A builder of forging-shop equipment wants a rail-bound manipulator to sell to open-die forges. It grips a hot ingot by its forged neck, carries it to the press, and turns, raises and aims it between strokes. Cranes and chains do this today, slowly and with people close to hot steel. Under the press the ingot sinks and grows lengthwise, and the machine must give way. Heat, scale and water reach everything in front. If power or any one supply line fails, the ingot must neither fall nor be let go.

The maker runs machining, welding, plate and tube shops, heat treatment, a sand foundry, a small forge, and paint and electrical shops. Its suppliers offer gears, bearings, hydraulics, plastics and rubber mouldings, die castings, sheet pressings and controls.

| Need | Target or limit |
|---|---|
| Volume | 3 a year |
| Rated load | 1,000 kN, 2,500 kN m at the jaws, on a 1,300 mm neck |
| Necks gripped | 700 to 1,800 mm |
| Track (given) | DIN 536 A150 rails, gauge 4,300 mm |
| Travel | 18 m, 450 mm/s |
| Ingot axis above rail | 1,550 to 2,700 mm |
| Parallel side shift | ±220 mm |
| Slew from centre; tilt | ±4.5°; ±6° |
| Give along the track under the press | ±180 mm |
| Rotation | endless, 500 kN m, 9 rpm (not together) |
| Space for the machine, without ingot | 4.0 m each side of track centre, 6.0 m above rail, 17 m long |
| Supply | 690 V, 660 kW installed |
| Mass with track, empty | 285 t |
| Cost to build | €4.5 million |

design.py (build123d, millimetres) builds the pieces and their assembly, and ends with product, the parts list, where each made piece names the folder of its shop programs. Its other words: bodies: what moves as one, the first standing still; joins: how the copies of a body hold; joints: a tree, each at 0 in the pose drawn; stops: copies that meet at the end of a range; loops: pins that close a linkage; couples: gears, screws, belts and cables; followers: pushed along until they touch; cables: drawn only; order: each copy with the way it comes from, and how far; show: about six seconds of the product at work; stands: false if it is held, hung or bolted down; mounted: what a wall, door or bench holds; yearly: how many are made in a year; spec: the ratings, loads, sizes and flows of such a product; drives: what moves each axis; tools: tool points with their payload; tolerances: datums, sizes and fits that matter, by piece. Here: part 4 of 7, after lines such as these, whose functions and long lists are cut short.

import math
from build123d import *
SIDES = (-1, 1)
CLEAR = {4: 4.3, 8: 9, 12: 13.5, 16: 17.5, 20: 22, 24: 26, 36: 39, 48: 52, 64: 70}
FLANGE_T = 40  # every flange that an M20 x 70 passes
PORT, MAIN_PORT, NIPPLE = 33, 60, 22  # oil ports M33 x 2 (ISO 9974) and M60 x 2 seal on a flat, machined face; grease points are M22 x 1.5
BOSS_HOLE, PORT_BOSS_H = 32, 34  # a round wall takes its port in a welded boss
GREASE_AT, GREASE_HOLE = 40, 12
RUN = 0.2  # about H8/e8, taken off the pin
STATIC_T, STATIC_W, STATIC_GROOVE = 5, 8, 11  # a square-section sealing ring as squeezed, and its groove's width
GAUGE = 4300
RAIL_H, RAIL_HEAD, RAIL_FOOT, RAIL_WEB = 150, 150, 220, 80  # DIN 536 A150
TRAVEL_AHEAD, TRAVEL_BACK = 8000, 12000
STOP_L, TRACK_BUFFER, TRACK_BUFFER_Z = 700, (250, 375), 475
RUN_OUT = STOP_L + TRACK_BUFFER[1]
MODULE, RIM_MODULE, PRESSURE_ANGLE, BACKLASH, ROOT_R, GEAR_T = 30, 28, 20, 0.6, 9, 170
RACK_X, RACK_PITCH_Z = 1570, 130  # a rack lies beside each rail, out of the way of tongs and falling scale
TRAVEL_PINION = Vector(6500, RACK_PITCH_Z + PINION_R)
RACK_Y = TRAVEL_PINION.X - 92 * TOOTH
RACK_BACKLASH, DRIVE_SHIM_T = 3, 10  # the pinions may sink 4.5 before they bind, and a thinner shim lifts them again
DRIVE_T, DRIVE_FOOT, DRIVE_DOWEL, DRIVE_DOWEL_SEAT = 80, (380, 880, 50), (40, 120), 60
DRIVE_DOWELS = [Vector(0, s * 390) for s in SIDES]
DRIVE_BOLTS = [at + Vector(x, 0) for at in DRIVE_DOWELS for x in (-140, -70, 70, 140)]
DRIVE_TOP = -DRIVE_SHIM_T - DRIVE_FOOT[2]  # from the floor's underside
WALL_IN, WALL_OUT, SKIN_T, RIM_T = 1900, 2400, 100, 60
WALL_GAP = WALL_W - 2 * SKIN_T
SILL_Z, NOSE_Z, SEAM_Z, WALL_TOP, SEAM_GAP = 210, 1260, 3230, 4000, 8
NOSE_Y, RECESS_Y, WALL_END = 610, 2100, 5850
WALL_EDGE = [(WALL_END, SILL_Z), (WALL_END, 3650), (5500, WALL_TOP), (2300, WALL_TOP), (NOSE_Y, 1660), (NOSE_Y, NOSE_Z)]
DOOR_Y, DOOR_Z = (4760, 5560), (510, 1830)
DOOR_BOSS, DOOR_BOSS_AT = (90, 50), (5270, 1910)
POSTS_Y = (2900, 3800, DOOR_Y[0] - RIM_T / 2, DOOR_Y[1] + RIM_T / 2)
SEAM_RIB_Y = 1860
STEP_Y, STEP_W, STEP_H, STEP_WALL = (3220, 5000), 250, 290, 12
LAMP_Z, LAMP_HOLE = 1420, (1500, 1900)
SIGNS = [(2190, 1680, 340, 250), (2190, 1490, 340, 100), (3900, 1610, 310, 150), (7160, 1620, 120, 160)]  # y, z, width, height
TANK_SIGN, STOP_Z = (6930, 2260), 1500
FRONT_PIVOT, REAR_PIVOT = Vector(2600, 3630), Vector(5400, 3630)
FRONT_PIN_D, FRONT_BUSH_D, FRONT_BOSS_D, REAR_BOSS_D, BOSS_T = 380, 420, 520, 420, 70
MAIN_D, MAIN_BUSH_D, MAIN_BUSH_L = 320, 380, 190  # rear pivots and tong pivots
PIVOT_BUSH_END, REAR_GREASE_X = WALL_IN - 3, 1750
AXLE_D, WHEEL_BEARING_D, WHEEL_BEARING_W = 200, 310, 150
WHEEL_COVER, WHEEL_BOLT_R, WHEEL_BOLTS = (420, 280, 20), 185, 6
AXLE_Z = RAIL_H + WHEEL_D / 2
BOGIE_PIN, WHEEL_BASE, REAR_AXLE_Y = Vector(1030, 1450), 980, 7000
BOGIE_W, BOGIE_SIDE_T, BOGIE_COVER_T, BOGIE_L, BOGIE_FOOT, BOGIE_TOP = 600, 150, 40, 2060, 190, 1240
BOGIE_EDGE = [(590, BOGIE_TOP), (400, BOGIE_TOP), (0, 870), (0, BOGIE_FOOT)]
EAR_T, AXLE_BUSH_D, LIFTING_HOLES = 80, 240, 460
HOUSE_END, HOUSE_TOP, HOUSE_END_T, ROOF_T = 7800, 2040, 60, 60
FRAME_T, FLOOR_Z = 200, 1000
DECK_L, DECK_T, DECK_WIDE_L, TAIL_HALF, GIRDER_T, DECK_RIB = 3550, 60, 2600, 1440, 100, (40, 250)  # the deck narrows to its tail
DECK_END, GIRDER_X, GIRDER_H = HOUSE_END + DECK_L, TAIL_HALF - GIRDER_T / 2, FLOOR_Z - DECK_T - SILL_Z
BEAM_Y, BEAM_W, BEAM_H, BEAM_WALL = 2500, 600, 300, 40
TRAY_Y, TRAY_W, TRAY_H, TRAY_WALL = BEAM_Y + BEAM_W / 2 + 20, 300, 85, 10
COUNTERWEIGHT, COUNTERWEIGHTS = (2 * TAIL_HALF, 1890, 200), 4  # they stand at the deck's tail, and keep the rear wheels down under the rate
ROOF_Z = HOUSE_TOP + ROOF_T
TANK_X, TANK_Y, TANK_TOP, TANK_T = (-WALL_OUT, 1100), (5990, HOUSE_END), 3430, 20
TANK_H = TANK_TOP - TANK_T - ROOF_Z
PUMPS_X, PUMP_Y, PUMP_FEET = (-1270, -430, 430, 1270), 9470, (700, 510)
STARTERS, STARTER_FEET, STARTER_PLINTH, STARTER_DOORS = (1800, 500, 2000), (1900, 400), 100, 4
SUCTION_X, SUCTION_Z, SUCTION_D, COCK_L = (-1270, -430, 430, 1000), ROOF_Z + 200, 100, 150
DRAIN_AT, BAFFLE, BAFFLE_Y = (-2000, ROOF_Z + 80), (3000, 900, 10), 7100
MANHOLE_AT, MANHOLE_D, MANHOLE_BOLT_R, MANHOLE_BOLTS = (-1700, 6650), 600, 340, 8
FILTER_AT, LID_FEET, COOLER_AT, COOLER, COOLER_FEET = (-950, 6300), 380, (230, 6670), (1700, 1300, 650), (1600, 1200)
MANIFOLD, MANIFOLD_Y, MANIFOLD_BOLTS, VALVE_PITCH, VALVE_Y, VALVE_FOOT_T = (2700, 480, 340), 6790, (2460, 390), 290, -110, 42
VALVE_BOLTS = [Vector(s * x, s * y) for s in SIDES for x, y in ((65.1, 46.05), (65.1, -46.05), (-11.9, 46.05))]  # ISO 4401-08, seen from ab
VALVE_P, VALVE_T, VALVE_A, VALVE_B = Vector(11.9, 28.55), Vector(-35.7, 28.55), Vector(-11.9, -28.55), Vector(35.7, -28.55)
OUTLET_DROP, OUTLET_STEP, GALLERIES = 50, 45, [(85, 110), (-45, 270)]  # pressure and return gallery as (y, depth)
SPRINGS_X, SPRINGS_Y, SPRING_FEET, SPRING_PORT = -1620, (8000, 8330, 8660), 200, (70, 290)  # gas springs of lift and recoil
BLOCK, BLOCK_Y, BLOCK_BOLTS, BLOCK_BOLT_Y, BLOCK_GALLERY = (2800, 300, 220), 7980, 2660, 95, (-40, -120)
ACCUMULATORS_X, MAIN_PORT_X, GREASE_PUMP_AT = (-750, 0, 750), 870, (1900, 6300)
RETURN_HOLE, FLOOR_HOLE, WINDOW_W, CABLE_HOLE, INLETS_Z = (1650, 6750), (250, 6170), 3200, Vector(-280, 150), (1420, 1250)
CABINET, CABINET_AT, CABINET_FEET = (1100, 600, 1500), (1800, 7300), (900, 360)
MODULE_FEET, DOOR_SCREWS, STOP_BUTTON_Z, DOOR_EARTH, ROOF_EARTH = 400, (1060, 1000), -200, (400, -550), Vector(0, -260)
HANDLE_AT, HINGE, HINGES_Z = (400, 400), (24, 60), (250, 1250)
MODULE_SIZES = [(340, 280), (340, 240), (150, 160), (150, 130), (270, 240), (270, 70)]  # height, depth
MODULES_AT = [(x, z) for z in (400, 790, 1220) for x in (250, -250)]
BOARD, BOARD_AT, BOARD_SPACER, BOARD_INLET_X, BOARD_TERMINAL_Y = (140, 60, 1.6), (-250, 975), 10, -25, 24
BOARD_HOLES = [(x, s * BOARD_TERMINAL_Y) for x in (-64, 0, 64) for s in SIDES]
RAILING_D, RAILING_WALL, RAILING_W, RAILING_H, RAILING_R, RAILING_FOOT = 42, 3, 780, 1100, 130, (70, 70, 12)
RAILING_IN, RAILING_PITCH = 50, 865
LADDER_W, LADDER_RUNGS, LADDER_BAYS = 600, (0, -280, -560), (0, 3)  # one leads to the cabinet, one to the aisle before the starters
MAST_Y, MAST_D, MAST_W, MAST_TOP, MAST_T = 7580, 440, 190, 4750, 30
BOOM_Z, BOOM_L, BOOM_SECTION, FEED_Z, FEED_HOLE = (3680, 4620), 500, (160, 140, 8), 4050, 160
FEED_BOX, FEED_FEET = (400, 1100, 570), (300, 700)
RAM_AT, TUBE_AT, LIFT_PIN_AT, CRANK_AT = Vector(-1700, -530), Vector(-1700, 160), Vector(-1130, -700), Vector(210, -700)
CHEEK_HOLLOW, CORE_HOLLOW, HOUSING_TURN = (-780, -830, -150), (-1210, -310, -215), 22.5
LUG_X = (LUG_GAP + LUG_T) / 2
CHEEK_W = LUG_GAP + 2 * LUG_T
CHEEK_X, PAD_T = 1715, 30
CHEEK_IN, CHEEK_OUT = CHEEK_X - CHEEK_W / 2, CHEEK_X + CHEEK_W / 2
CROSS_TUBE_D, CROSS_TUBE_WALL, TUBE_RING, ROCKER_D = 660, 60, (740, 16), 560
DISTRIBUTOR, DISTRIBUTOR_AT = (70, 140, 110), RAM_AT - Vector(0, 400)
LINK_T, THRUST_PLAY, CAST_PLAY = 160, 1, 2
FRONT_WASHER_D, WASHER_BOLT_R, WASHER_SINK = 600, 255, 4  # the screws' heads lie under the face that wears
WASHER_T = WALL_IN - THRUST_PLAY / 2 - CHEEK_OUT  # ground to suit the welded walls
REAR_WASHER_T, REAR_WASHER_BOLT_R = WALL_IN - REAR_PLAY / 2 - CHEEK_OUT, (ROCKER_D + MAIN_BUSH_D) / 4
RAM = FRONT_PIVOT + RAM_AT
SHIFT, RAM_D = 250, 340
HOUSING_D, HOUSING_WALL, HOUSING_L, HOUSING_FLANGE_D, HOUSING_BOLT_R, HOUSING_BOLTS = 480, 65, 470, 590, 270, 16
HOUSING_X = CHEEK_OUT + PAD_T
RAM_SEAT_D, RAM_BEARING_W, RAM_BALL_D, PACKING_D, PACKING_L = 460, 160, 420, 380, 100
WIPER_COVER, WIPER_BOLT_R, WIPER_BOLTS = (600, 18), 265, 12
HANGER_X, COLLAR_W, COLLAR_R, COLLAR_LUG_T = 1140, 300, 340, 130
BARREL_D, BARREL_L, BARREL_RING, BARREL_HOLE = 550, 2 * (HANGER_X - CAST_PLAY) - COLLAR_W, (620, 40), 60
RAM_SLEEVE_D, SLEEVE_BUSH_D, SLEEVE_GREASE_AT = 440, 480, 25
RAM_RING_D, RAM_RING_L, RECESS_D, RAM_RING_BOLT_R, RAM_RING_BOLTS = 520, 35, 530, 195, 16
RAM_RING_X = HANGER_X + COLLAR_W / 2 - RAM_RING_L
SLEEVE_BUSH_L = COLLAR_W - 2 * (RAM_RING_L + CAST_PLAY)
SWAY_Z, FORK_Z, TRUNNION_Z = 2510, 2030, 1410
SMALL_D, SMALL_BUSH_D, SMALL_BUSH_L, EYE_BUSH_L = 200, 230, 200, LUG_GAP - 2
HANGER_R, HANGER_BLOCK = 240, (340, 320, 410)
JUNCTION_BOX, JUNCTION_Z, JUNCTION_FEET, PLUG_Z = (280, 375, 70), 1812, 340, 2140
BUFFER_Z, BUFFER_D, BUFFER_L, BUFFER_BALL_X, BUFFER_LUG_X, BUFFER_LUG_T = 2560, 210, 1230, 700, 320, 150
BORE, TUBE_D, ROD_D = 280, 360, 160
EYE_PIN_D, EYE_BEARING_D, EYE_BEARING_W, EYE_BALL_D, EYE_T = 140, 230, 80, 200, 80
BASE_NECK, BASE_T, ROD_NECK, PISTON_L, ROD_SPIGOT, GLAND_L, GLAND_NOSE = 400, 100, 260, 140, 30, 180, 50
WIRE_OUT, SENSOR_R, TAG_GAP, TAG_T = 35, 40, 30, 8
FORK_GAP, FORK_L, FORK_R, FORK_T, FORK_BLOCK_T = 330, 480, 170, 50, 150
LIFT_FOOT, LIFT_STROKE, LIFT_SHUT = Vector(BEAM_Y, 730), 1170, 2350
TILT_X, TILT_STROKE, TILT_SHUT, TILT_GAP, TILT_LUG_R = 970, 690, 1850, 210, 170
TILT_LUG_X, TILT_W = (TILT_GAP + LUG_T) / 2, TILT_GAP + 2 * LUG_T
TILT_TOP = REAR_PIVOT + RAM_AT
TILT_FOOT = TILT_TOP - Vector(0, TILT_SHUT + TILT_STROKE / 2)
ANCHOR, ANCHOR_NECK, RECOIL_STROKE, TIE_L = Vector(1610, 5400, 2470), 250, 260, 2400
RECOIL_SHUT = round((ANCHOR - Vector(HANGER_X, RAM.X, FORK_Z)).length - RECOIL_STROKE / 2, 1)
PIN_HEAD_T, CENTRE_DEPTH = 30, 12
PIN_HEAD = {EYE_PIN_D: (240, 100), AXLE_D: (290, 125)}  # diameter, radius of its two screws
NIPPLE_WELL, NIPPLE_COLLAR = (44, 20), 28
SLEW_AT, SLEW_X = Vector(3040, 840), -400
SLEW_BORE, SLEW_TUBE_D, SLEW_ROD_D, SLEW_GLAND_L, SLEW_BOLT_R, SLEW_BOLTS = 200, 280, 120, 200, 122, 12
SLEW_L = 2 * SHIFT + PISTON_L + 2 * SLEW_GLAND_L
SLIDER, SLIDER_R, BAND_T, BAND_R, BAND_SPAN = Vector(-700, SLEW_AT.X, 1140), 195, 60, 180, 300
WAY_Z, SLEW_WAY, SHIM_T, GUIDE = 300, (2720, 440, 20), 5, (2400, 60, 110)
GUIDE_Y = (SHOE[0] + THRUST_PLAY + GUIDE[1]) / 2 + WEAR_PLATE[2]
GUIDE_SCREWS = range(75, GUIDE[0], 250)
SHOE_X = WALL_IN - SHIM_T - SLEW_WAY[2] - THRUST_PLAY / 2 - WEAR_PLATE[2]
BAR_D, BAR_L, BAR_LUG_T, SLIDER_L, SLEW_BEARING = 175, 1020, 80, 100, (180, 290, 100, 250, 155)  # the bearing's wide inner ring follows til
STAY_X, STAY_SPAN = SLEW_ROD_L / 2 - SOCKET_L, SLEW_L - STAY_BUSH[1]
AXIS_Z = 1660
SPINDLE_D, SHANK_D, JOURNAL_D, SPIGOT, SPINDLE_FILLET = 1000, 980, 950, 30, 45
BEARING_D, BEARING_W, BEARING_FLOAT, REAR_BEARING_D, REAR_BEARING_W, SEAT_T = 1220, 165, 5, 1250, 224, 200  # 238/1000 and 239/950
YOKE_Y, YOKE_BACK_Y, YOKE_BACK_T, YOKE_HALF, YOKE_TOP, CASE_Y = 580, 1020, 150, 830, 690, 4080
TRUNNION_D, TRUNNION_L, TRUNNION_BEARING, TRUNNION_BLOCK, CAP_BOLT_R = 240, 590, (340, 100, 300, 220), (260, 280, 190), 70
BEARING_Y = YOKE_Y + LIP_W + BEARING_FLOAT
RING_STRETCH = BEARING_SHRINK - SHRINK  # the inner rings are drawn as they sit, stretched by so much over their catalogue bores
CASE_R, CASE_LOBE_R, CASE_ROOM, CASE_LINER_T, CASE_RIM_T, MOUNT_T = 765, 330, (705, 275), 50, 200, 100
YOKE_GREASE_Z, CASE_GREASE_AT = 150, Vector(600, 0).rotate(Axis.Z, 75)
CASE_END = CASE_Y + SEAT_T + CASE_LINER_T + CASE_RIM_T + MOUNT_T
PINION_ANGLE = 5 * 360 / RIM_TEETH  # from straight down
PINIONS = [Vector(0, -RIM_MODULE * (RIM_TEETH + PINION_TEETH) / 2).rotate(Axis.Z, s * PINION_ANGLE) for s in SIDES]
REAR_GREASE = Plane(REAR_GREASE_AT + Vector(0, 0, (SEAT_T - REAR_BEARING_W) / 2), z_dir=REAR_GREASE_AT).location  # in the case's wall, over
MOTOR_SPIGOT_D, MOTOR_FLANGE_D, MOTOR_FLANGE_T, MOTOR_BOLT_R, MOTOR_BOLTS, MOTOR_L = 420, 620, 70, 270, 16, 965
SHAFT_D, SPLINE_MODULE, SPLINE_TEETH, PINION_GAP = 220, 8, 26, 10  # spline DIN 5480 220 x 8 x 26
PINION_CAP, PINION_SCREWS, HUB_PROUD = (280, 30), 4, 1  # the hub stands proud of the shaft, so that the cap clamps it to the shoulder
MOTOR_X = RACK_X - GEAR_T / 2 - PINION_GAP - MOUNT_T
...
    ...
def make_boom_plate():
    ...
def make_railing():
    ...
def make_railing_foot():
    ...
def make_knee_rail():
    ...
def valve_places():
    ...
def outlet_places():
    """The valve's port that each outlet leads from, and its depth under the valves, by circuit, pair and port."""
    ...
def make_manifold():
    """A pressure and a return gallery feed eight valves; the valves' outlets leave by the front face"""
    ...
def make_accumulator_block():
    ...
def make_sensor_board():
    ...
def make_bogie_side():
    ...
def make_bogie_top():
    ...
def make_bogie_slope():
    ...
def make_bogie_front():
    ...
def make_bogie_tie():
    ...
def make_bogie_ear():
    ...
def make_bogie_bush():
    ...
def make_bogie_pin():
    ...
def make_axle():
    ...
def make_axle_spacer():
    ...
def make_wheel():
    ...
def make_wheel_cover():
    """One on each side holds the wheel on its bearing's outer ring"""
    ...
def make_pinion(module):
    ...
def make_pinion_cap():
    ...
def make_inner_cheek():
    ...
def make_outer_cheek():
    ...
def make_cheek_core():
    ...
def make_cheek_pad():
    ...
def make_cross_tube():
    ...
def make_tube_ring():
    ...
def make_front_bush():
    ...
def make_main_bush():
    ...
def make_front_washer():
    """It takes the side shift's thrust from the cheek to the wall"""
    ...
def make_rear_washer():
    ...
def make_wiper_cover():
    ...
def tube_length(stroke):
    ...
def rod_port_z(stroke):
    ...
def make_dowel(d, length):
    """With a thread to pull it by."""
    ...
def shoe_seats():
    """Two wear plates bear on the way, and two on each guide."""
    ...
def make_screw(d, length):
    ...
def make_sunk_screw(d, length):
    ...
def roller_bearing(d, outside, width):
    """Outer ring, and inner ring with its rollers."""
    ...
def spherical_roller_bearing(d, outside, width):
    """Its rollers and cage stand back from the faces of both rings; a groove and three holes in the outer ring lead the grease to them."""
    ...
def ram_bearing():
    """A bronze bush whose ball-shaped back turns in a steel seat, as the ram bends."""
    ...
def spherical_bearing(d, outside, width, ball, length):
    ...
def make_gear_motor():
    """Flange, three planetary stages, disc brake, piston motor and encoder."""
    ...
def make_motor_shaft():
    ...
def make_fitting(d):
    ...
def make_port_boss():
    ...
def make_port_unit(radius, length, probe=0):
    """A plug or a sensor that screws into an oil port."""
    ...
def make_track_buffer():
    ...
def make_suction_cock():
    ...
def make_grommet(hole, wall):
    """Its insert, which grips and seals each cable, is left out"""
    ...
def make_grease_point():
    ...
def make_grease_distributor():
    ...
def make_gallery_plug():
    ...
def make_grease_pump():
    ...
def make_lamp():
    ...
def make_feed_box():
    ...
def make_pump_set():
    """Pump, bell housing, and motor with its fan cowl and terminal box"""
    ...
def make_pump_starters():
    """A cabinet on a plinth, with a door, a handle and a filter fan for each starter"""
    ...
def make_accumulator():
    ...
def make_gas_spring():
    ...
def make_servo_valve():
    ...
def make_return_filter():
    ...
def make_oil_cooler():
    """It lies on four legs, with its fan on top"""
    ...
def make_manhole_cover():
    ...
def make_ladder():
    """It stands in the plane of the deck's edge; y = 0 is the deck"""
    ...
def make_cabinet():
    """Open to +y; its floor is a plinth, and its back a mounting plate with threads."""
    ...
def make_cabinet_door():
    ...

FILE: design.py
def make_stop_button():
    return turned((0, -60), (11, -60), (11, 0), (20, 0), (20, 20), (30, 20), (30, 35), (0, 42))


def make_stop_station():
    with BuildPart() as p:
        Box(80, 80, 60, align=UP)
        add(turned((0, -24), (10, -24), (10, 60), (20, 60), (20, 75), (30, 75), (30, 88), (0, 95)))
    return p.part


def make_breaker_handle():
    """Its shaft reaches through the door to the main breaker"""
    reach = CABINET[1] - MODULE_SIZES[0][1]
    with BuildPart() as p:
        add(turned((0, -reach), (6, -reach), (6, -30), (11, -30), (11, 0), (40, 0), (40, 25), (0, 25)))
        with Locations((0, 40, 25)):
            Box(30, 160, 25, align=UP)
    return p.part


def make_module(height, depth):
    with BuildPart() as p:
        Box(MODULE_FEET + 30, 60, 8, align=UP)
        Box(MODULE_FEET - 40, height, depth, align=UP)
        with GridLocations(MODULE_FEET, 0, 2, 1):
            Hole(CLEAR[8] / 2)
    return p.part


# ---- Places

def lengthwise(x, at=(0, 0), turn=0):
    """For a plate that stands along the track: its x runs rearward and its y up."""
    return Plane((x, *tuple(at)[:2]), x_dir=(0, 1, 0), z_dir=(1, 0, 0)).location * Rot(0, 0, turn)


def crosswise(y, at=(0, AXIS_Z), turn=0):
    """For a plate that stands across the track: its y runs up and its z forward."""
    x, z = tuple(at)[:2]
    return Plane((x, y, z), x_dir=(1, 0, 0), z_dir=(0, -1, 0)).location * Rot(0, 0, turn)


def rearward(y, at=(0, AXIS_Z)):
    return crosswise(y, at) * FLIP


def outward(s, x, at):
    """At x from the middle on side s, with z pointing away from it."""
    return lengthwise(s * x, at) * (FLIP if s < 0 else Location())


def inward(s, x, at):
    return outward(s, x, at) * FLIP


def both(x, at=(0, 0), turn=0, spread=None):
    """On the near side and on the far side; with spread, a pair on each."""
    return [lengthwise(s * x + t * (spread or 0), at, turn) for s in SIDES for t in (SIDES if spread else [0])]


def raised(places, z):
    return [at * Pos(0, 0, z) for at in places]


def circles(places, radius, count, z, start=0):
    return [at * p for at in raised(places, z) for p in PolarLocations(radius, count, start)]


def corners(places, size, z):
    return [at * p for at in raised(places, z) for p in GridLocations(*size, 2, 2)]


def pin_screws(places, d):
    return circles(places, PIN_HEAD[d][1], 2, PIN_HEAD_T)


def on_ends(places, length):
    return [at * end for at in places for end in ends(length)]


def off_centre(places, z=0):
    """Where a pin's grease way starts."""
    return [at * Pos(GREASE_AT, 0, z) for at in places]


def at_each(places, piece):
    return [at * piece for at in places]


def spot(x, at):
    return Vector(x, at.X, at.Y)

class Strut:
    """A cylinder between two eyes. Its frame lies in the base eye: z along the rod, x along the pin, y toward the ports."""

    def __init__(self, kind, base, tip, stroke, shut, pin):
        self.kind, self.base, self.tip, self.stroke = kind, base, tip, stroke
        self.way, self.out = (tip - base).normalized(), (tip - base).length - shut
        self.range = [round(-self.out, 1), round(stroke - self.out, 1)]
        self.frame = Plane(base, x_dir=pin - self.way * pin.dot(self.way), z_dir=self.way).location
        self.end = self.frame * Pos(0, 0, (tip - base).length)
        self.tube = self.frame * Pos(0, 0, BASE_NECK + BASE_T)
        self.mouth = self.tube * Pos(0, 0, tube_length(stroke))
        self.piston = self.tube * Pos(0, 0, self.out + PISTON_L)
        self.bosses = [self.tube * Pos(0, TUBE_D / 2, z) * Rot(-90, 0, 0) for z in (-BASE_T / 2, rod_port_z(stroke))]
        self.ports = raised(self.bosses, PORT_BOSS_H)
        self.ring = self.mouth * Rot(0, 0, 180 if kind == "Recoil" else 0)  # a recoil cylinder's encoder stands on top, clear of the gear case
        self.sensor = self.ring * Pos(0, TUBE_D / 2, FLANGE_T / 2) * Rot(-90, 0, 0)
        self.tag = self.ring * Pos(0, 0, FLANGE_T + TAG_GAP + self.out)
        self.centres = [lengthwise(p.X, (p.Y, p.Z)) for p in (base, tip)]
        self.seats = [self.frame * lengthwise(0), self.centres[1]]


FLIP = Rot(180, 0, 0)
X, Y, Z = Vector(1, 0, 0), Vector(0, 1, 0), Vector(0, 0, 1)
WALL_X, HOUSE_Y, DECK_Y = GAUGE / 2, (WALL_END + HOUSE_END) / 2, HOUSE_END + DECK_L / 2
TANK_AT, TANK_Z = Vector(sum(TANK_X) / 2, sum(TANK_Y) / 2), ROOF_Z + TANK_H / 2
MAST_X, BOOM_AT = MAST_W / 2 - WALL_OUT, Vector(MAST_Y, sum(BOOM_Z) / 2)
TRUNNION_AT, TRUNNION_END = Vector(RAM.X, TRUNNION_Z), HANGER_X + TRUNNION_BEARING[3] / 2

TRACK_ENDS = [Pos(s * WALL_X, y, RAIL_H) * Rot(0, 0, a) * lengthwise(0) for s in SIDES for y, a in ((-TRAVEL_AHEAD - TRACK_BUFFER[1], 180), (HOUSE_END + TRAVEL_BACK + TRACK_BUFFER[1], 0))]
AXLES = [(s, Vector(y, AXLE_Z)) for s in SIDES for y in (BOGIE_PIN.X - WHEEL_BASE / 2, BOGIE_PIN.X + WHEEL_BASE / 2)] + [(s, Vector(REAR_AXLE_Y, AXLE_Z)) for s in SIDES]
WHEELS = [lengthwise(s * WALL_X, at) for s, at in AXLES]
AXLE_HEADS = [outward(s, WALL_X + BOGIE_W / 2, at) for s, at in AXLES]
BOGIE_PINS = [outward(s, WALL_X + BOGIE_W / 2 + EAR_T, BOGIE_PIN) for s in SIDES]
WHEEL_FACES = on_ends(WHEELS, WHEEL_BEARING_W)
WAYS = [Plane((s * WALL_IN, SLEW_AT.X, WAY_Z), x_dir=Z, z_dir=X * -s).location for s in SIDES]
GUIDES = [at * Pos(0, s * GUIDE_Y, SHIM_T + SLEW_WAY[2]) for at in WAYS for s in SIDES]
STOP_STATIONS = [at for s in SIDES for at in (crosswise(DOOR_Y[1], (s * (WALL_OUT - SKIN_T / 2), STOP_Z)), rearward(HOUSE_END, (s * WALL_X, STOP_Z)))]
FRONT_BOSSES, REAR_BOSSES = ([outward(s, WALL_OUT + BOSS_T, at) for s in SIDES] for at in (FRONT_PIVOT, REAR_PIVOT))
LAMPS = [crosswise(NOSE_Y, (s * WALL_X, LAMP_Z)) for s in SIDES]
BAYS = [Pos(0, 0, FLOOR_Z) * at for at in deck_bays()]
RAILINGS = [at * Pos(0, RAILING_FOOT[2], -RAILING_IN) for k, at in enumerate(BAYS) if k not in LADDER_BAYS]
LADDERS = [BAYS[k] for k in LADDER_BAYS]

MOTORS = [inward(s, MOTOR_X, TRAVEL_PINION) for s in SIDES] + [rearward(CASE_END, (at.X, AXIS_Z + at.Y)) for at in PINIONS]
MOTOR_SHAFTS = [at * Rot(0, 0, a) for at, a in zip(MOTORS, (-90, 90, 90 + PINION_ANGLE, 90 - PINION_ANGLE))]
PINION_SEATS = raised(MOTOR_SHAFTS, -MOUNT_T - PINION_GAP - GEAR_T / 2)
PINION_FACES = [at * FLIP for at in raised(PINION_SEATS, -GEAR_T / 2)]
DRIVES = [Pos(s * DRIVE_X, TRAVEL_PINION.X, FLOOR_Z - FRAME_T) * FLIP for s in SIDES]
PUMPS = [Pos(x, PUMP_Y, FLOOR_Z) for x in PUMPS_X]
STARTER_FOOT = Pos(0, DECK_END - STARTERS[1] / 2, FLOOR_Z)
MANIFOLD_TOP, BLOCK_TOP = Pos(0, MANIFOLD_Y, FLOOR_Z + MANIFOLD[2]), Pos(0, BLOCK_Y, FLOOR_Z + BLOCK[2])
VALVE_SEATS = [MANIFOLD_TOP * Pos(at) for at in valve_places()]
OUTLETS = {key: MANIFOLD_TOP * crosswise(-MANIFOLD[1] / 2, (at.X, -drop)) for key, (at, drop) in outlet_places().items()}
TRANSDUCERS = [OUTLETS.pop(("grip", 1, i)) for i in (0, 1)]
GAS_SPRINGS = [Pos(SPRINGS_X, y, FLOOR_Z) for y in SPRINGS_Y]
MAIN_PORTS = [MANIFOLD_TOP * rearward(MANIFOLD[1] / 2, (s * MAIN_PORT_X, -drop)) for s, (_, drop) in zip(SIDES, GALLERIES)] + [BLOCK_TOP * crosswise(-BLOCK[1] / 2, (-MAIN_PORT_X, BLOCK_GALLERY[1]))]
PLUGS = [at for s in SIDES for at in (*[MANIFOLD_TOP * outward(s, MANIFOLD[0] / 2, (y, -drop)) for y, drop in GALLERIES], BLOCK_TOP * outward(s, BLOCK[0] / 2, BLOCK_GALLERY))]
BLOCK_PORTS = [BLOCK_TOP * rearward(BLOCK[1] / 2, (x, BLOCK_GALLERY[1])) for x in PUMPS_X]
FILTER, COOLER_SEAT, MANHOLE = (Pos(*at, TANK_TOP) for at in (FILTER_AT, COOLER_AT, MANHOLE_AT))
GREASE_PUMP = Pos(*GREASE_PUMP_AT, ROOF_Z)
CABINET_FOOT = Pos(*CABINET_AT, ROOF_Z)
DOOR = CABINET_FOOT * rearward(CABINET[1] / 2, (0, CABINET[2] / 2)) * Rot(0, 0, 180)
MODULES = [CABINET_FOOT * rearward(20 - CABINET[1] / 2, at) for at in MODULES_AT]
BOARD_SEAT = CABINET_FOOT * rearward(20 - CABINET[1] / 2 + BOARD_SPACER, BOARD_AT)
EARTHS = [CABINET_FOOT * Pos(CABLE_HOLE + ROOF_EARTH - Z * ROOF_T) * FLIP, DOOR * Pos(*DOOR_EARTH) * FLIP]
FEED = outward(-1, WALL_OUT + BOOM_L + MAST_T, BOOM_AT)

LIFTS = [Strut("Lift", spot(s * CHEEK_X, LIFT_FOOT), spot(s * CHEEK_X, FRONT_PIVOT + LIFT_PIN_AT), LIFT_STROKE, LIFT_SHUT, X) for s in SIDES]
TILTS = [Strut("Tilt", spot(s * TILT_X, TILT_TOP), spot(s * TILT_X, TILT_FOOT), TILT_STROKE, TILT_SHUT, X) for s in SIDES]
RECOILS = [Strut("Recoil", Vector(s * ANCHOR.X, ANCHOR.Y, ANCHOR.Z), Vector(s * HANGER_X, RAM.X, FORK_Z), RECOIL_STROKE, RECOIL_SHUT, -X) for s in SIDES]
STRUTS = LIFTS + TILTS + RECOILS
MOUTHS, PISTONS = [c.mouth for c in STRUTS], [c.piston for c in STRUTS]
FORKS = [c.end * lengthwise(0, turn=-90) for c in RECOILS]
FORK_PINS = [at * Rot(90 + 90 * s, 0, 0) * Pos(0, 0, FORK_GAP / 2 + FORK_T) for s, at in zip(SIDES, FORKS)]
EYE_OUTERS = [at for c in LIFTS + RECOILS for at in c.seats]
EYE_INNERS = [at for c in LIFTS for at in c.centres] + [at for c, fork in zip(RECOILS, FORKS) for at in (c.centres[0], fork)]
EYE_PINS = [inward(s, CHEEK_IN, LIFT_FOOT) for s in SIDES] + [inward(s, ANCHOR.X - CHEEK_W / 2, (ANCHOR.Y, ANCHOR.Z)) for s in SIDES]
LIFT_PINS = [Plane(c.tip, x_dir=Y * -s, z_dir=X * -s).location for s, c in zip(SIDES, LIFTS)]
FRONT_WASHERS = [outward(s, CHEEK_OUT + WASHER_T / 2, FRONT_PIVOT) for s in SIDES]
REAR_WASHERS = [outward(s, CHEEK_OUT + REAR_WASHER_T / 2, REAR_PIVOT) for s in SIDES]
TILT_PINS = [outward(s, TILT_X + TILT_W / 2, at) for s in SIDES for at in (TILT_TOP, TILT_FOOT)]
CRANK_PINS = [Plane(spot(s * CHEEK_X, FRONT_PIVOT + CRANK_AT), x_dir=Z * -s, z_dir=X * -s).location for s in SIDES]
COUPLER_PINS = [inward(s, CHEEK_IN, REAR_PIVOT + CRANK_AT) for s in SIDES]
HOUSINGS = [outward(s, HOUSING_X, RAM) * Rot(0, 0, s * HOUSING_TURN) for s in SIDES]
HOUSING_BOSSES = [at * Pos(HOUSING_D / 2, 0, FLANGE_T + HOUSING_L / 2) * Rot(0, 90, 0) for at in HOUSINGS]
HOUSING_PORTS, HOUSING_CAPS = raised(HOUSING_BOSSES, PORT_BOSS_H), raised(HOUSINGS, 1.5 * FLANGE_T + HOUSING_L)
RAM_SENSOR = HOUSING_CAPS[1] * Pos(0, 0, FLANGE_T / 2)
WIPER_COVERS, RAM_RINGS = [inward(s, CHEEK_IN - WIPER_COVER[1] / 2, RAM) for s in SIDES], [outward(s, RAM_RING_X + RAM_RING_L / 2, RAM) for s in SIDES]
BARREL_BUSHES, COLLARS = [outward(s, (BARREL_L - SLEEVE_BUSH_L) / 2, RAM) for s in SIDES], both(HANGER_X, RAM)
DISTRIBUTORS = [Pos(spot(s * (CHEEK_X - LUG_X), FRONT_PIVOT + DISTRIBUTOR_AT)) * FLIP for s in SIDES]
HANGER_PINS = [Plane((s * HANGER_X, RAM.X + COLLAR_R, SWAY_Z), x_dir=Z, z_dir=Y).location for s in SIDES]
NIPPLES = off_centre([at * Pos(0, 0, -2 * COLLAR_R) * Rot(180, 0, 90) for at in HANGER_PINS])
TRUNNION_EYES, FORK_EYES = ([outward(s, HANGER_X, (RAM.X, z)) for s in SIDES] for z in (TRUNNION_Z, FORK_Z))
JUNCTION = crosswise(RAM.X - HANGER_R, (-HANGER_X, JUNCTION_Z))
TRUNNIONS = [outward(s, TRUNNION_END, TRUNNION_AT) for s in SIDES]
BUFFER = lengthwise(0, (RAM.X, BUFFER_Z))
SLEW = lengthwise(SLEW_X, SLEW_AT)
SLEW_MOUTHS = [SLEW * Rot(90 - 90 * s, 0, 0) * Pos(0, 0, SLEW_L / 2) for s in SIDES]
SLEW_BOSSES = [at * Pos(SLEW_TUBE_D / 2, 0, GLAND_NOSE / 2 - SLEW_GLAND_L) * Rot(0, 90, 0) for at in SLEW_MOUTHS]
SLEW_PORTS = raised(SLEW_BOSSES, PORT_BOSS_H)
SLEW_RINGS = [at * Rot(0, 0, 90 - 90 * s) for s, at in zip(SIDES, SLEW_MOUTHS)]  # the near encoder faces forward, clear of the tilt cylinder's eye
SLEW_SENSORS = [at * Pos(SLEW_TUBE_D / 2, 0, FLANGE_T / 2) * Rot(0, 90, 0) for at in SLEW_RINGS]
SLEW_EYE = crosswise(SLIDER.Y, (SLIDER.X, SLIDER.Z))
STAY_LUGS = [SLEW * Pos(0, 0, s * STAY_SPAN / 2) for s in SIDES]
SLEW_SHOES = [Plane(spot(s * SHOE_X, SLEW_AT), x_dir=Y * s, z_dir=X * s).location for s in SIDES]
FRONT_BEARING, REAR_BEARING = crosswise(BEARING_Y + BEARING_W / 2), crosswise(CASE_Y + REAR_BEARING_W / 2)
GRIP_CORE = rearward(GRIP_PISTON_Y + GRIP_PLATE_T + GRIP_CORE_T / 2)
GRIP_MOUTH, UNION = rearward(GRIP_CAP_Y - GRIP_TUBE_L), rearward(GRIP_CAP_Y + GRIP_CAP_T)
GRIP_HEAD = GRIP_MOUTH * Pos(0, 0, -STATIC_T)
UNION_FOOT = rearward(CASE_END + UNION_POST, (0, AXIS_Z - UNION_POST_DROP))

TONGS = Plane((0, 0, AXIS_Z), x_dir=Y, z_dir=Z.rotate(Axis.Y, -TONG_TURN)).location
HALVES = [TONGS, TONGS * FLIP]
LEVERS = [at * Pos(TONG_PIN) for at in HALVES]
JAWS = [at * Pos(JAW_AT) for at in LEVERS]
TAIL_PINS = [at * Pos(TAIL_AT) for at in LEVERS]
TOGGLE_FOOT = Vector(CROSSHEAD_Y, CROSSHEAD_PIN_R)
TOGGLES = [at * Plane(TOGGLE_FOOT, x_dir=TONG_PIN + TAIL_AT - TOGGLE_FOOT, z_dir=Z).location for at in HALVES]
PLAIN_PINS = [at * Pos(TOGGLE_FOOT) * Rot(a, 0, 0) for at, a in zip(HALVES, (180, 0))]
WEAR_PLATES = ([at * seat for at in SLEW_SHOES for seat in shoe_seats()]
               + [at * Plane((CROSSHEAD_Y + CROSSHEAD_LAND, CROSSHEAD_HALF, s * (TOGGLE_GAP + CROSSHEAD_T) / 2), x_dir=Z, z_dir=Y).location for at in HALVES for s in SIDES])
JAW_PIN_ENDS = on_ends(JAWS, JAW_PIN_L)
TONG_CAPS = [at * Rot(a, 0, 0) * Pos(0, 0, LEVER_HALF - FLANGE_T / 2) for at in LEVERS for a in (0, 180)]

GREASE_POINTS = {
    "Eye": off_centre(EYE_PINS, PIN_HEAD_T), "Tilt": off_centre(TILT_PINS, PIN_HEAD_T), "Coupler": off_centre(COUPLER_PINS, PIN_HEAD_T),
    "Bogie": off_centre([at * end for at in BOGIE_PINS for end in (Pos(0, 0, PIN_HEAD_T), Pos(0, 0, -BOGIE_W - 2 * EAR_T) * FLIP)]),
    "Lift": off_centre(LIFT_PINS, CHEEK_W / 2 - NIPPLE_WELL[1]), "Crank": off_centre(CRANK_PINS, CHEEK_W / 2 - NIPPLE_WELL[1]),
    "Front pivot": off_centre([inward(s, CHEEK_IN, FRONT_PIVOT) for s in SIDES]),
    "Rear pivot": [rearward(REAR_PIVOT.X + ROCKER_D / 2, (s * REAR_GREASE_X, REAR_PIVOT.Y)) for s in SIDES],
    "Barrel": [at * Pos(BARREL_D / 2, 0, SLEEVE_GREASE_AT) * Rot(0, 90, 0) for at in BARREL_BUSHES],
    "Collar": [at * Pos(COLLAR_R, -GREASE_HOLE / 2, SLEEVE_GREASE_AT) * Rot(0, 90, 0) for at in COLLARS],
    "Peel": [lengthwise(YOKE_HALF, (YOKE_Y + SEAT_T / 2, AXIS_Z + YOKE_GREASE_Z)), rearward(CASE_END, CASE_GREASE_AT + Vector(0, AXIS_Z)), crosswise(CASE_Y + SEAT_T / 2) * REAR_GREASE],
    "Tong": off_centre(on_ends(LEVERS, 2 * (LEVER_HALF - FLANGE_T))), "Tail": off_centre(TAIL_PINS, TAIL_PIN_L / 2),
    "Plain": off_centre(PLAIN_PINS, PLAIN_PIN_L / 2), "Jaw": off_centre(JAW_PIN_ENDS)}


if __name__ == "__main__":
    m20 = make_screw(20, 70)
    wheel_outer, wheel_inner = roller_bearing(AXLE_D, WHEEL_BEARING_D, WHEEL_BEARING_W)
    front_outer, front_inner = spherical_roller_bearing(SPINDLE_D + RING_STRETCH, BEARING_D, BEARING_W)
    rear_outer, rear_inner = spherical_roller_bearing(JOURNAL_D + RING_STRETCH, REAR_BEARING_D, REAR_BEARING_W)
    ram_outer, ram_inner = ram_bearing()
    eye_outer, eye_inner = spherical_bearing(EYE_PIN_D, EYE_BEARING_D, EYE_BEARING_W, EYE_BALL_D, EYE_BUSH_L)
    tilt_outer, tilt_inner = spherical_bearing(EYE_PIN_D, EYE_BEARING_D, EYE_BEARING_W, EYE_BALL_D, TILT_GAP - 2 * THRUST_PLAY)
    slew_outer, slew_inner = spherical_bearing(*SLEW_BEARING)
    trunnion_outer, trunnion_inner = spherical_bearing(TRUNNION_D, *TRUNNION_BEARING)
    rim = lambda edge, i: [at * along_edge(edge, i).location for at in both(WALL_X)]

    assembly = Compound(children=[
        *at_each([crosswise(HOUSE_END + TRAVEL_BACK + RUN_OUT, (s * WALL_X, 0)) for s in SIDES], make_rail()),  # Rail
        *at_each(TRACK_ENDS, make_buffer_stop()),  # Buffer stop
        *at_each([at * Pos(0, TRACK_BUFFER_Z) * Rot(0, -90, 0) for at in TRACK_ENDS], make_track_buffer()),  # Track buffer
        *at_each([lengthwise(s * RACK_X, (RACK_Y, 0)) for s in SIDES], make_rack()),  # Rack

        *at_each(both(WALL_IN + SKIN_T / 2), make_inner_skin()),  # Inner skin
        *at_each(both(WALL_OUT - SKIN_T / 2), make_lower_skin()),  # Lower skin
        *at_each(both(WALL_OUT - SKIN_T / 2), make_upper_skin()),  # Upper skin
        *at_each(rim(WALL_EDGE, 0), make_rear_rim()),  # Rear rim
        *at_each(rim(WALL_EDGE, 1), make_corner_rim()),  # Corner rim
        *at_each(rim(WALL_EDGE, 2), make_top_rim()),  # Top rim
        *at_each(rim(WALL_EDGE, 3), make_sloping_rim()),  # Sloping rim
        *at_each(rim(WALL_EDGE, 4), make_nose_rim()),  # Nose rim
        *at_each(both(WALL_X, ((RECESS_Y + WALL_END - RIM_T) / 2, SILL_Z + RIM_T / 2)), make_sill()),  # Sill
        *at_each(both(WALL_X, ((SEAM_RIB_Y + WALL_END - RIM_T) / 2, SEAM_Z)), make_seam_rib()),  # Seam rib
        *at_each(both(WALL_X, ((NOSE_Y + RIM_T + RECESS_Y) / 2, NOSE_Z + RIM_T / 2)), make_nose_floor()),  # Nose floor
        *at_each(both(WALL_X, (RECESS_Y + RIM_T / 2, (SILL_Z + NOSE_Z) / 2 + RIM_T), 90), make_recess_rib()),  # Recess rib
        *at_each([lengthwise(s * WALL_X, (y, (SILL_Z + SEAM_Z + RIM_T / 2) / 2), 90) for s in SIDES for y in POSTS_Y], make_wall_post()),  # Wall post
        *at_each([lengthwise(s * WALL_X, (sum(DOOR_Y) / 2, z + t * RIM_T / 2)) for s in SIDES for t, z in zip(SIDES, DOOR_Z)], make_door_rib()),  # Door rib
        *at_each(raised(FRONT_BOSSES, -BOSS_T / 2), make_front_boss()),  # Front boss
        *at_each(raised(REAR_BOSSES, -BOSS_T / 2), make_rear_boss()),  # Rear boss
        *at_each(both(WALL_OUT + DOOR_BOSS[1] / 2, DOOR_BOSS_AT), make_door_boss()),  # Door boss
        *at_each(FRONT_BOSSES, make_front_pivot_pin()),  # Front pivot pin
        *at_each(REAR_BOSSES, make_rear_pivot_pin()),  # Rear pivot pin
        *at_each(raised(FRONT_BOSSES, FLANGE_T / 2), make_front_cover()),  # Front cover
        *at_each(raised(REAR_BOSSES, FLANGE_T / 2), make_rear_cover()),  # Rear cover
        *at_each(circles(FRONT_BOSSES, (FRONT_BOSS_D + FRONT_PIN_D) / 4, 4, FLANGE_T, 45) + circles(REAR_BOSSES, (REAR_BOSS_D + MAIN_D) / 4, 4, FLANGE_T, 45), m20),  # Boss screw
        *at_each(circles(FRONT_BOSSES + REAR_BOSSES, CAP_BOLT_R, 2, FLANGE_T), m20),  # Pivot screw
        *at_each([crosswise(sum(STEP_Y) / 2, (s * (WALL_OUT + STEP_W / 2), SILL_Z + STEP_H / 2)) for s in SIDES], make_step()),  # Step
        *at_each([crosswise(y - t * STEP_WALL / 2, (s * (WALL_OUT + STEP_W / 2), SILL_Z + STEP_H / 2)) for s in SIDES for t, y in zip(SIDES, STEP_Y)], make_step_end()),  # Step end
        lengthwise(-WALL_OUT - 1, SIGNS[0]) * make_large_sign(),  # Large sign-1
        lengthwise(-WALL_OUT - 1, SIGNS[1]) * make_narrow_sign(),  # Narrow sign-1
        *at_each([lengthwise(-WALL_OUT - 1, at) for at in (SIGNS[2], TANK_SIGN)], make_small_sign()),  # Small sign
        lengthwise(-WALL_X - BOGIE_W / 2 - 1, SIGNS[3]) * make_upright_sign(),  # Upright sign-1
        *at_each(STOP_STATIONS, make_stop_station()),  # Stop station
        *at_each(LAMPS, make_lamp()),  # Lamp
        *at_each(WAYS, make_slew_shim()),  # Slew shim
        *at_each(raised(WAYS, SHIM_T), make_slew_way()),  # Slew way
        *at_each(GUIDES, make_slew_guide()),  # Slew guide
        *at_each([at * Pos(x, 0, GUIDE[2]) for at in GUIDES for x in GUIDE_SCREWS], make_screw(20, 170)),  # Guide screw
        *at_each([crosswise(WALL_END, (s * (WALL_IN - TRAY_W / 2), SILL_Z)) for s in SIDES], make_hose_tray()),  # Hose tray
        *at_each([Plane((s * WALL_IN, ANCHOR.Y + ANCHOR_NECK + FRAME_T / 2, ANCHOR.Z), x_dir=X * -s, z_dir=Y * s).location for s in SIDES], make_anchor_arm()),  # Anchor arm
        *at_each(both(ANCHOR.X, (ANCHOR.Y, ANCHOR.Z), spread=LUG_X), make_anchor_lug()),  # Anchor lug

        lengthwise(0, (BEAM_Y, SILL_Z + BEAM_H / 2)) * make_cross_beam(),  # Cross beam-1
        *at_each(both(CHEEK_X, LIFT_FOOT, spread=LUG_X), make_lift_lug()),  # Lift lug
        crosswise(WALL_END + FRAME_T / 2, (0, 0)) * make_bulkhead(),  # Bulkhead-1
        crosswise(HOUSE_END - FRAME_T / 2, (0, 0)) * make_portal(),  # Portal-1
        Pos(0, HOUSE_Y, FLOOR_Z - FRAME_T / 2) * make_floor(),  # Floor-1
        Pos(0, 0, FLOOR_Z - DECK_T / 2) * make_deck(),  # Deck-1
        *at_each(both(GIRDER_X, (DECK_Y, SILL_Z + GIRDER_H / 2)), make_girder()),  # Girder
        *at_each([crosswise(PUMP_Y + s * PUMP_FEET[1] / 2, (0, FLOOR_Z - DECK_T - DECK_RIB[1] / 2)) for s in SIDES], make_deck_rib()),  # Deck rib
        *at_each([crosswise(DECK_END + (k + 0.5) * COUNTERWEIGHT[2], (0, SILL_Z + COUNTERWEIGHT[1] / 2)) for k in range(COUNTERWEIGHTS)], make_counterweight()),  # Counterweight
        *at_each([lengthwise(s * (WALL_X + t * (BOGIE_W - BOGIE_SIDE_T) / 2)) for t in SIDES for s in SIDES], make_house_side()),  # House side
        *at_each([crosswise(HOUSE_END - HOUSE_END_T / 2, (s * WALL_X, 0)) for s in SIDES], make_house_end()),  # House end
        Pos(0, HOUSE_Y, HOUSE_TOP + ROOF_T / 2) * make_roof(),  # Roof-1
        *at_each(both(DRIVE_X, TRAVEL_PINION), make_drive_bracket()),  # Drive bracket
        *at_each(raised(DRIVES, DRIVE_SHIM_T + DRIVE_FOOT[2] / 2), make_drive_foot()),  # Drive foot
        *at_each(raised(DRIVES, DRIVE_SHIM_T / 2), make_drive_shim()),  # Drive shim
        *at_each([at * Pos(dowel) for at in raised(DRIVES, DRIVE_DOWEL[1] / 2 - DRIVE_DOWEL_SEAT) for dowel in DRIVE_DOWELS], make_dowel(*DRIVE_DOWEL)),  # Drive dowel
        *at_each([at * Pos(bolt) for at in raised(DRIVES, -DRIVE_TOP) for bolt in DRIVE_BOLTS], make_screw(36, 120)),  # Drive bolt
        *at_each([lengthwise(x - s * TANK_T / 2, (TANK_AT.Y, TANK_Z)) for s, x in zip(SIDES, TANK_X)], make_tank_side()),  # Tank side
        crosswise(TANK_Y[0] + TANK_T / 2, (TANK_AT.X, TANK_Z)) * make_tank_front(),  # Tank front-1

        crosswise(TANK_Y[1] - TANK_T / 2, (TANK_AT.X, TANK_Z)) * make_tank_back(),  # Tank back-1
        *at_each([rearward(TANK_Y[1], (x, SUCTION_Z)) for x in SUCTION_X], make_suction_cock()),  # Suction cock
        rearward(TANK_Y[1], DRAIN_AT) * make_suction_cock(),  # Drain cock-1
        crosswise(BAFFLE_Y, (TANK_X[1] - TANK_T - BAFFLE[0] / 2, ROOF_Z + BAFFLE[1] / 2)) * make_tank_baffle(),  # Tank baffle-1
        Pos(TANK_AT + Z * (TANK_TOP - TANK_T / 2)) * make_tank_lid(),  # Tank lid-1
        MANHOLE * Pos(0, 0, FLANGE_T / 2) * make_manhole_cover(),  # Manhole cover-1
        *at_each(circles([MANHOLE], MANHOLE_BOLT_R, MANHOLE_BOLTS, FLANGE_T), make_screw(20, 60)),  # Manhole screw
        *at_each([lengthwise(MAST_X + s * (MAST_W - MAST_T) / 2, (MAST_Y, TANK_TOP)) for s in SIDES], make_mast_side()),  # Mast side
        Pos(MAST_X, MAST_Y, MAST_TOP - MAST_T / 2) * Rot(0, 0, 90) * make_mast_cap(),  # Mast cap-1
        *at_each([lengthwise(-WALL_OUT - BOOM_L / 2, (MAST_Y, z)) for z in BOOM_Z], make_boom()),  # Boom
        crosswise(MAST_Y - BOOM_SECTION[0] / 2 + 10, (-WALL_OUT - BOOM_L / 2, BOOM_AT.Y), 90) * make_boom_stay(),  # Boom stay-1
        lengthwise(-WALL_OUT - BOOM_L - MAST_T / 2, BOOM_AT) * make_boom_plate(),  # Boom plate-1
        FEED * make_feed_box(),  # Feed box-1
        *at_each(corners([FEED], FEED_FEET, FLANGE_T), m20),  # Feed box screw
        *at_each(RAILINGS, make_railing()),  # Railing
        *at_each([at * Pos(s * RAILING_W / 2, -RAILING_FOOT[2] / 2) * Rot(90, 0, 0) for at in RAILINGS for s in SIDES], make_railing_foot()),  # Railing foot
        *at_each([at * Pos(0, RAILING_H / 2, -RAILING_D / 2 - 3) for at in RAILINGS], make_knee_rail()),  # Knee rail
        *at_each(LADDERS, make_ladder()),  # Ladder
        *at_each(circles([at * Pos(0, -DECK_T / 2) for at in LADDERS], LADDER_W / 2, 2, FLANGE_T), m20),  # Ladder screw

        *at_each(PUMPS, make_pump_set()),  # Pump set
        *at_each(corners(PUMPS, PUMP_FEET, FLANGE_T), m20),  # Pump screw
        STARTER_FOOT * make_pump_starters(),  # Pump starters-1
        *at_each(corners([STARTER_FOOT], STARTER_FEET, FLANGE_T), m20),  # Starter screw
        BLOCK_TOP * make_accumulator_block(),  # Accumulator block-1
        *at_each(circles([BLOCK_TOP * Pos(0, BLOCK_BOLT_Y)], BLOCK_BOLTS / 2, 2, 0), make_screw(36, 280)),  # Block bolt
        *at_each([BLOCK_TOP * Pos(x, BLOCK_GALLERY[0]) for x in ACCUMULATORS_X], make_accumulator()),  # Accumulator
        *at_each(GAS_SPRINGS, make_gas_spring()),  # Springing accumulator
        *at_each(corners(GAS_SPRINGS, (SPRING_FEET, SPRING_FEET), FLANGE_T), m20),  # Accumulator screw
        MANIFOLD_TOP * make_manifold(),  # Manifold-1
        *at_each(corners([MANIFOLD_TOP], MANIFOLD_BOLTS, 0), make_screw(48, 420)),  # Manifold bolt
        *at_each(VALVE_SEATS, make_servo_valve()),  # Servo valve
        *at_each([at * Pos(bolt + Z * VALVE_FOOT_T) for at in VALVE_SEATS for bolt in VALVE_BOLTS], make_screw(12, 60)),  # Valve screw
        *at_each([at for c in STRUTS for at in c.bosses] + HOUSING_BOSSES + SLEW_BOSSES, make_port_boss()),  # Port boss
        *at_each([at for c in LIFTS + TILTS for at in c.ports], make_fitting(PORT)),  # Burst valve
        *at_each([at for c in RECOILS for at in c.ports] + HOUSING_PORTS + SLEW_PORTS + BLOCK_PORTS + list(OUTLETS.values()), make_fitting(PORT)),  # Hose fitting
        *at_each(MAIN_PORTS, make_fitting(MAIN_PORT)),  # Main fitting
        *at_each(TRANSDUCERS, make_port_unit(22, 90)),  # Pressure transducer
        *at_each([MANIFOLD_TOP * rearward(MANIFOLD[1] / 2, (at.X + VALVE_P.X, -GALLERIES[0][1])) for at in valve_places()], make_port_unit(20, 8)),  # Port plug
        *at_each(PLUGS, make_gallery_plug()),  # Gallery plug
        FILTER * make_return_filter(),  # Return filter-1
        COOLER_SEAT * make_oil_cooler(),  # Oil cooler-1
        GREASE_PUMP * make_grease_pump(),  # Grease pump-1
        *at_each(corners([FILTER, GREASE_PUMP], (LID_FEET, LID_FEET), FLANGE_T) + corners([COOLER_SEAT], COOLER_FEET, FLANGE_T), make_screw(20, 60)),  # Lid screw
        *at_each(DISTRIBUTORS, make_grease_distributor()),  # Grease distributor
        *at_each([at for places in GREASE_POINTS.values() for at in places], make_grease_point()),  # Grease point
        CABINET_FOOT * make_cabinet(),  # Cabinet-1
        *at_each(corners([CABINET_FOOT], CABINET_FEET, FLANGE_T), m20),  # Cabinet screw
        DOOR * make_cabinet_door(),  # Cabinet door-1
        *at_each(corners([DOOR], DOOR_SCREWS, 20), make_screw(8, 35)),  # Door screw
        *at_each(EARTHS, make_screw(8, 12)),  # Earth screw
        CABINET_FOOT * Pos(CABLE_HOLE + Z * FLANGE_T) * make_grommet(150, FLANGE_T + ROOF_T),  # Floor grommet-1
        *at_each([CABINET_FOOT * outward(-1, CABINET[0] / 2, (CABLE_HOLE.Y, z)) for z in INLETS_Z], make_grommet(100, 5)),  # Inlet grommet
        *at_each([inward(s, WALL_IN, LAMP_HOLE) for s in SIDES], make_grommet(40, SKIN_T)),  # Lamp grommet
        DOOR * Pos(0, STOP_BUTTON_Z, 20) * make_stop_button(),  # Stop button-1
        DOOR * Pos(-HANDLE_AT[0], HANDLE_AT[1] - CABINET[2] / 2, 20) * make_breaker_handle(),  # Breaker handle-1
        MODULES[0] * make_module(*MODULE_SIZES[0]),  # Main breaker-1
        MODULES[1] * make_module(*MODULE_SIZES[1]),  # Fan starter-1
        MODULES[2] * make_module(*MODULE_SIZES[2]),  # Control supply-1
        MODULES[3] * make_module(*MODULE_SIZES[3]),  # Safety controller-1
        MODULES[4] * make_module(*MODULE_SIZES[4]),  # Valve amplifier rack-1
        MODULES[5] * make_module(*MODULE_SIZES[5]),  # Terminal strip-1
        *at_each(circles(MODULES, MODULE_FEET / 2, 2, 8), make_screw(8, 20)),  # Module screw
        BOARD_SEAT * make_sensor_board(),  # Sensor board-1
        *at_each([BOARD_SEAT * Pos(x, y, -BOARD_SPACER / 2) for x, y in BOARD_HOLES], ring(8, CLEAR[4], BOARD_SPACER)),  # Board spacer
        *at_each([BOARD_SEAT * Pos(x, y, BOARD[2]) for x, y in BOARD_HOLES], make_screw(4, 20)),  # Board screw

        *at_each(both(WALL_X, spread=(BOGIE_W - BOGIE_SIDE_T) / 2), make_bogie_side()),  # Bogie side
        *at_each(rim(BOGIE_EDGE, 0), make_bogie_top()),  # Bogie top
        *at_each(rim(BOGIE_EDGE, 1), make_bogie_slope()),  # Bogie slope
        *at_each(rim(BOGIE_EDGE, 2), make_bogie_front()),  # Bogie front
        *at_each(both(WALL_X, (BOGIE_PIN.X, BOGIE_TOP - (RIM_T - 10) / 2)), make_bogie_tie()),  # Bogie tie
        *at_each(both(WALL_X, BOGIE_PIN, spread=(BOGIE_W + EAR_T) / 2), make_bogie_ear()),  # Bogie ear
        *at_each([at for s in SIDES for at in (inward(s, WALL_IN, BOGIE_PIN), outward(s, WALL_OUT, BOGIE_PIN))], make_bogie_bush()),  # Bogie bush
        *at_each(BOGIE_PINS, make_bogie_pin()),  # Bogie pin
        *at_each(pin_screws(BOGIE_PINS, AXLE_D), m20),  # Bogie pin screw
        *at_each(WHEELS, make_wheel()),  # Wheel
        *at_each(WHEELS, wheel_outer),  # Wheel bearing outer
        *at_each(WHEELS, wheel_inner),  # Wheel bearing inner
        *at_each(raised(WHEEL_FACES, WHEEL_COVER[2] / 2), make_wheel_cover()),  # Wheel cover
        *at_each(circles(WHEEL_FACES, WHEEL_BOLT_R, WHEEL_BOLTS, WHEEL_COVER[2]), make_screw(20, 50)),  # Wheel screw
        *at_each([at * Pos(0, 0, s * (WALL_GAP + WHEEL_BEARING_W) / 4) for at in WHEELS for s in SIDES], make_axle_spacer()),  # Axle spacer
        *at_each(AXLE_HEADS, make_axle()),  # Axle
        *at_each(pin_screws(AXLE_HEADS, AXLE_D), m20),  # Axle screw
        *at_each(MOTORS, make_gear_motor()),  # Gear motor
        *at_each(MOTOR_SHAFTS, make_motor_shaft()),  # Motor shaft
        *at_each(PINION_SEATS[:2], make_pinion(MODULE)),  # Pinion
        *at_each(PINION_SEATS[2:], make_pinion(RIM_MODULE)),  # Turning pinion
        *at_each(raised(PINION_FACES, PINION_CAP[1] / 2), make_pinion_cap()),  # Pinion cap
        *at_each(circles(PINION_FACES, CAP_BOLT_R, PINION_SCREWS, PINION_CAP[1]), m20),  # Pinion screw
        *at_each(circles(MOTORS, MOTOR_BOLT_R, MOTOR_BOLTS, MOTOR_FLANGE_T), make_screw(36, 120)),  # Motor bolt

        *at_each(both(CHEEK_X - LUG_X, FRONT_PIVOT), make_inner_cheek()),  # Inner cheek
        *at_each(both(CHEEK_X, FRONT_PIVOT), make_cheek_core()),  # Cheek core
        *at_each(both(CHEEK_X + LUG_X, FRONT_PIVOT), make_outer_cheek()),  # Outer cheek
        *at_each(both(CHEEK_OUT + PAD_T / 2, RAM), make_cheek_pad()),  # Cheek pad
        lengthwise(0, FRONT_PIVOT + TUBE_AT, -60) * make_cross_tube(),  # Cross tube-1
        *at_each(both(CHEEK_IN - TUBE_RING[1] / 2, FRONT_PIVOT + TUBE_AT), make_tube_ring()),  # Tube ring
        *at_each(both((CHEEK_IN + PIVOT_BUSH_END) / 2, FRONT_PIVOT), make_front_bush()),  # Front bush
        *at_each(FRONT_WASHERS, make_front_washer()),  # Front washer
        *at_each(circles(FRONT_WASHERS, WASHER_BOLT_R, 2, WASHER_T / 2 - WASHER_SINK), make_sunk_screw(16, 50)),  # Washer screw
        *at_each([outward(s, PIVOT_BUSH_END - MAIN_BUSH_L / 2, REAR_PIVOT) for s in SIDES], make_main_bush()),  # Main bush
        *at_each(REAR_WASHERS, make_rear_washer()),  # Rear washer
        *at_each(circles(REAR_WASHERS, REAR_WASHER_BOLT_R, 2, REAR_WASHER_T / 2 - WASHER_SINK), make_sunk_screw(16, 50)),  # Washer screw
        *at_each(both(CHEEK_IN + RAM_BEARING_W / 2, RAM), ram_outer),  # Ram bearing outer
        *at_each(both(CHEEK_IN + RAM_BEARING_W / 2, RAM), ram_inner),  # Ram bearing inner
        *at_each(WIPER_COVERS, make_wiper_cover()),  # Wiper cover
        *at_each(WIPER_COVERS, ring(PACKING_D, RAM_D - RUN, WIPER_COVER[1])),  # Ram wiper
        *at_each(circles(WIPER_COVERS, WIPER_BOLT_R, WIPER_BOLTS, WIPER_COVER[1] / 2, 180 / WIPER_BOLTS), make_sunk_screw(16, 50)),  # Wiper screw
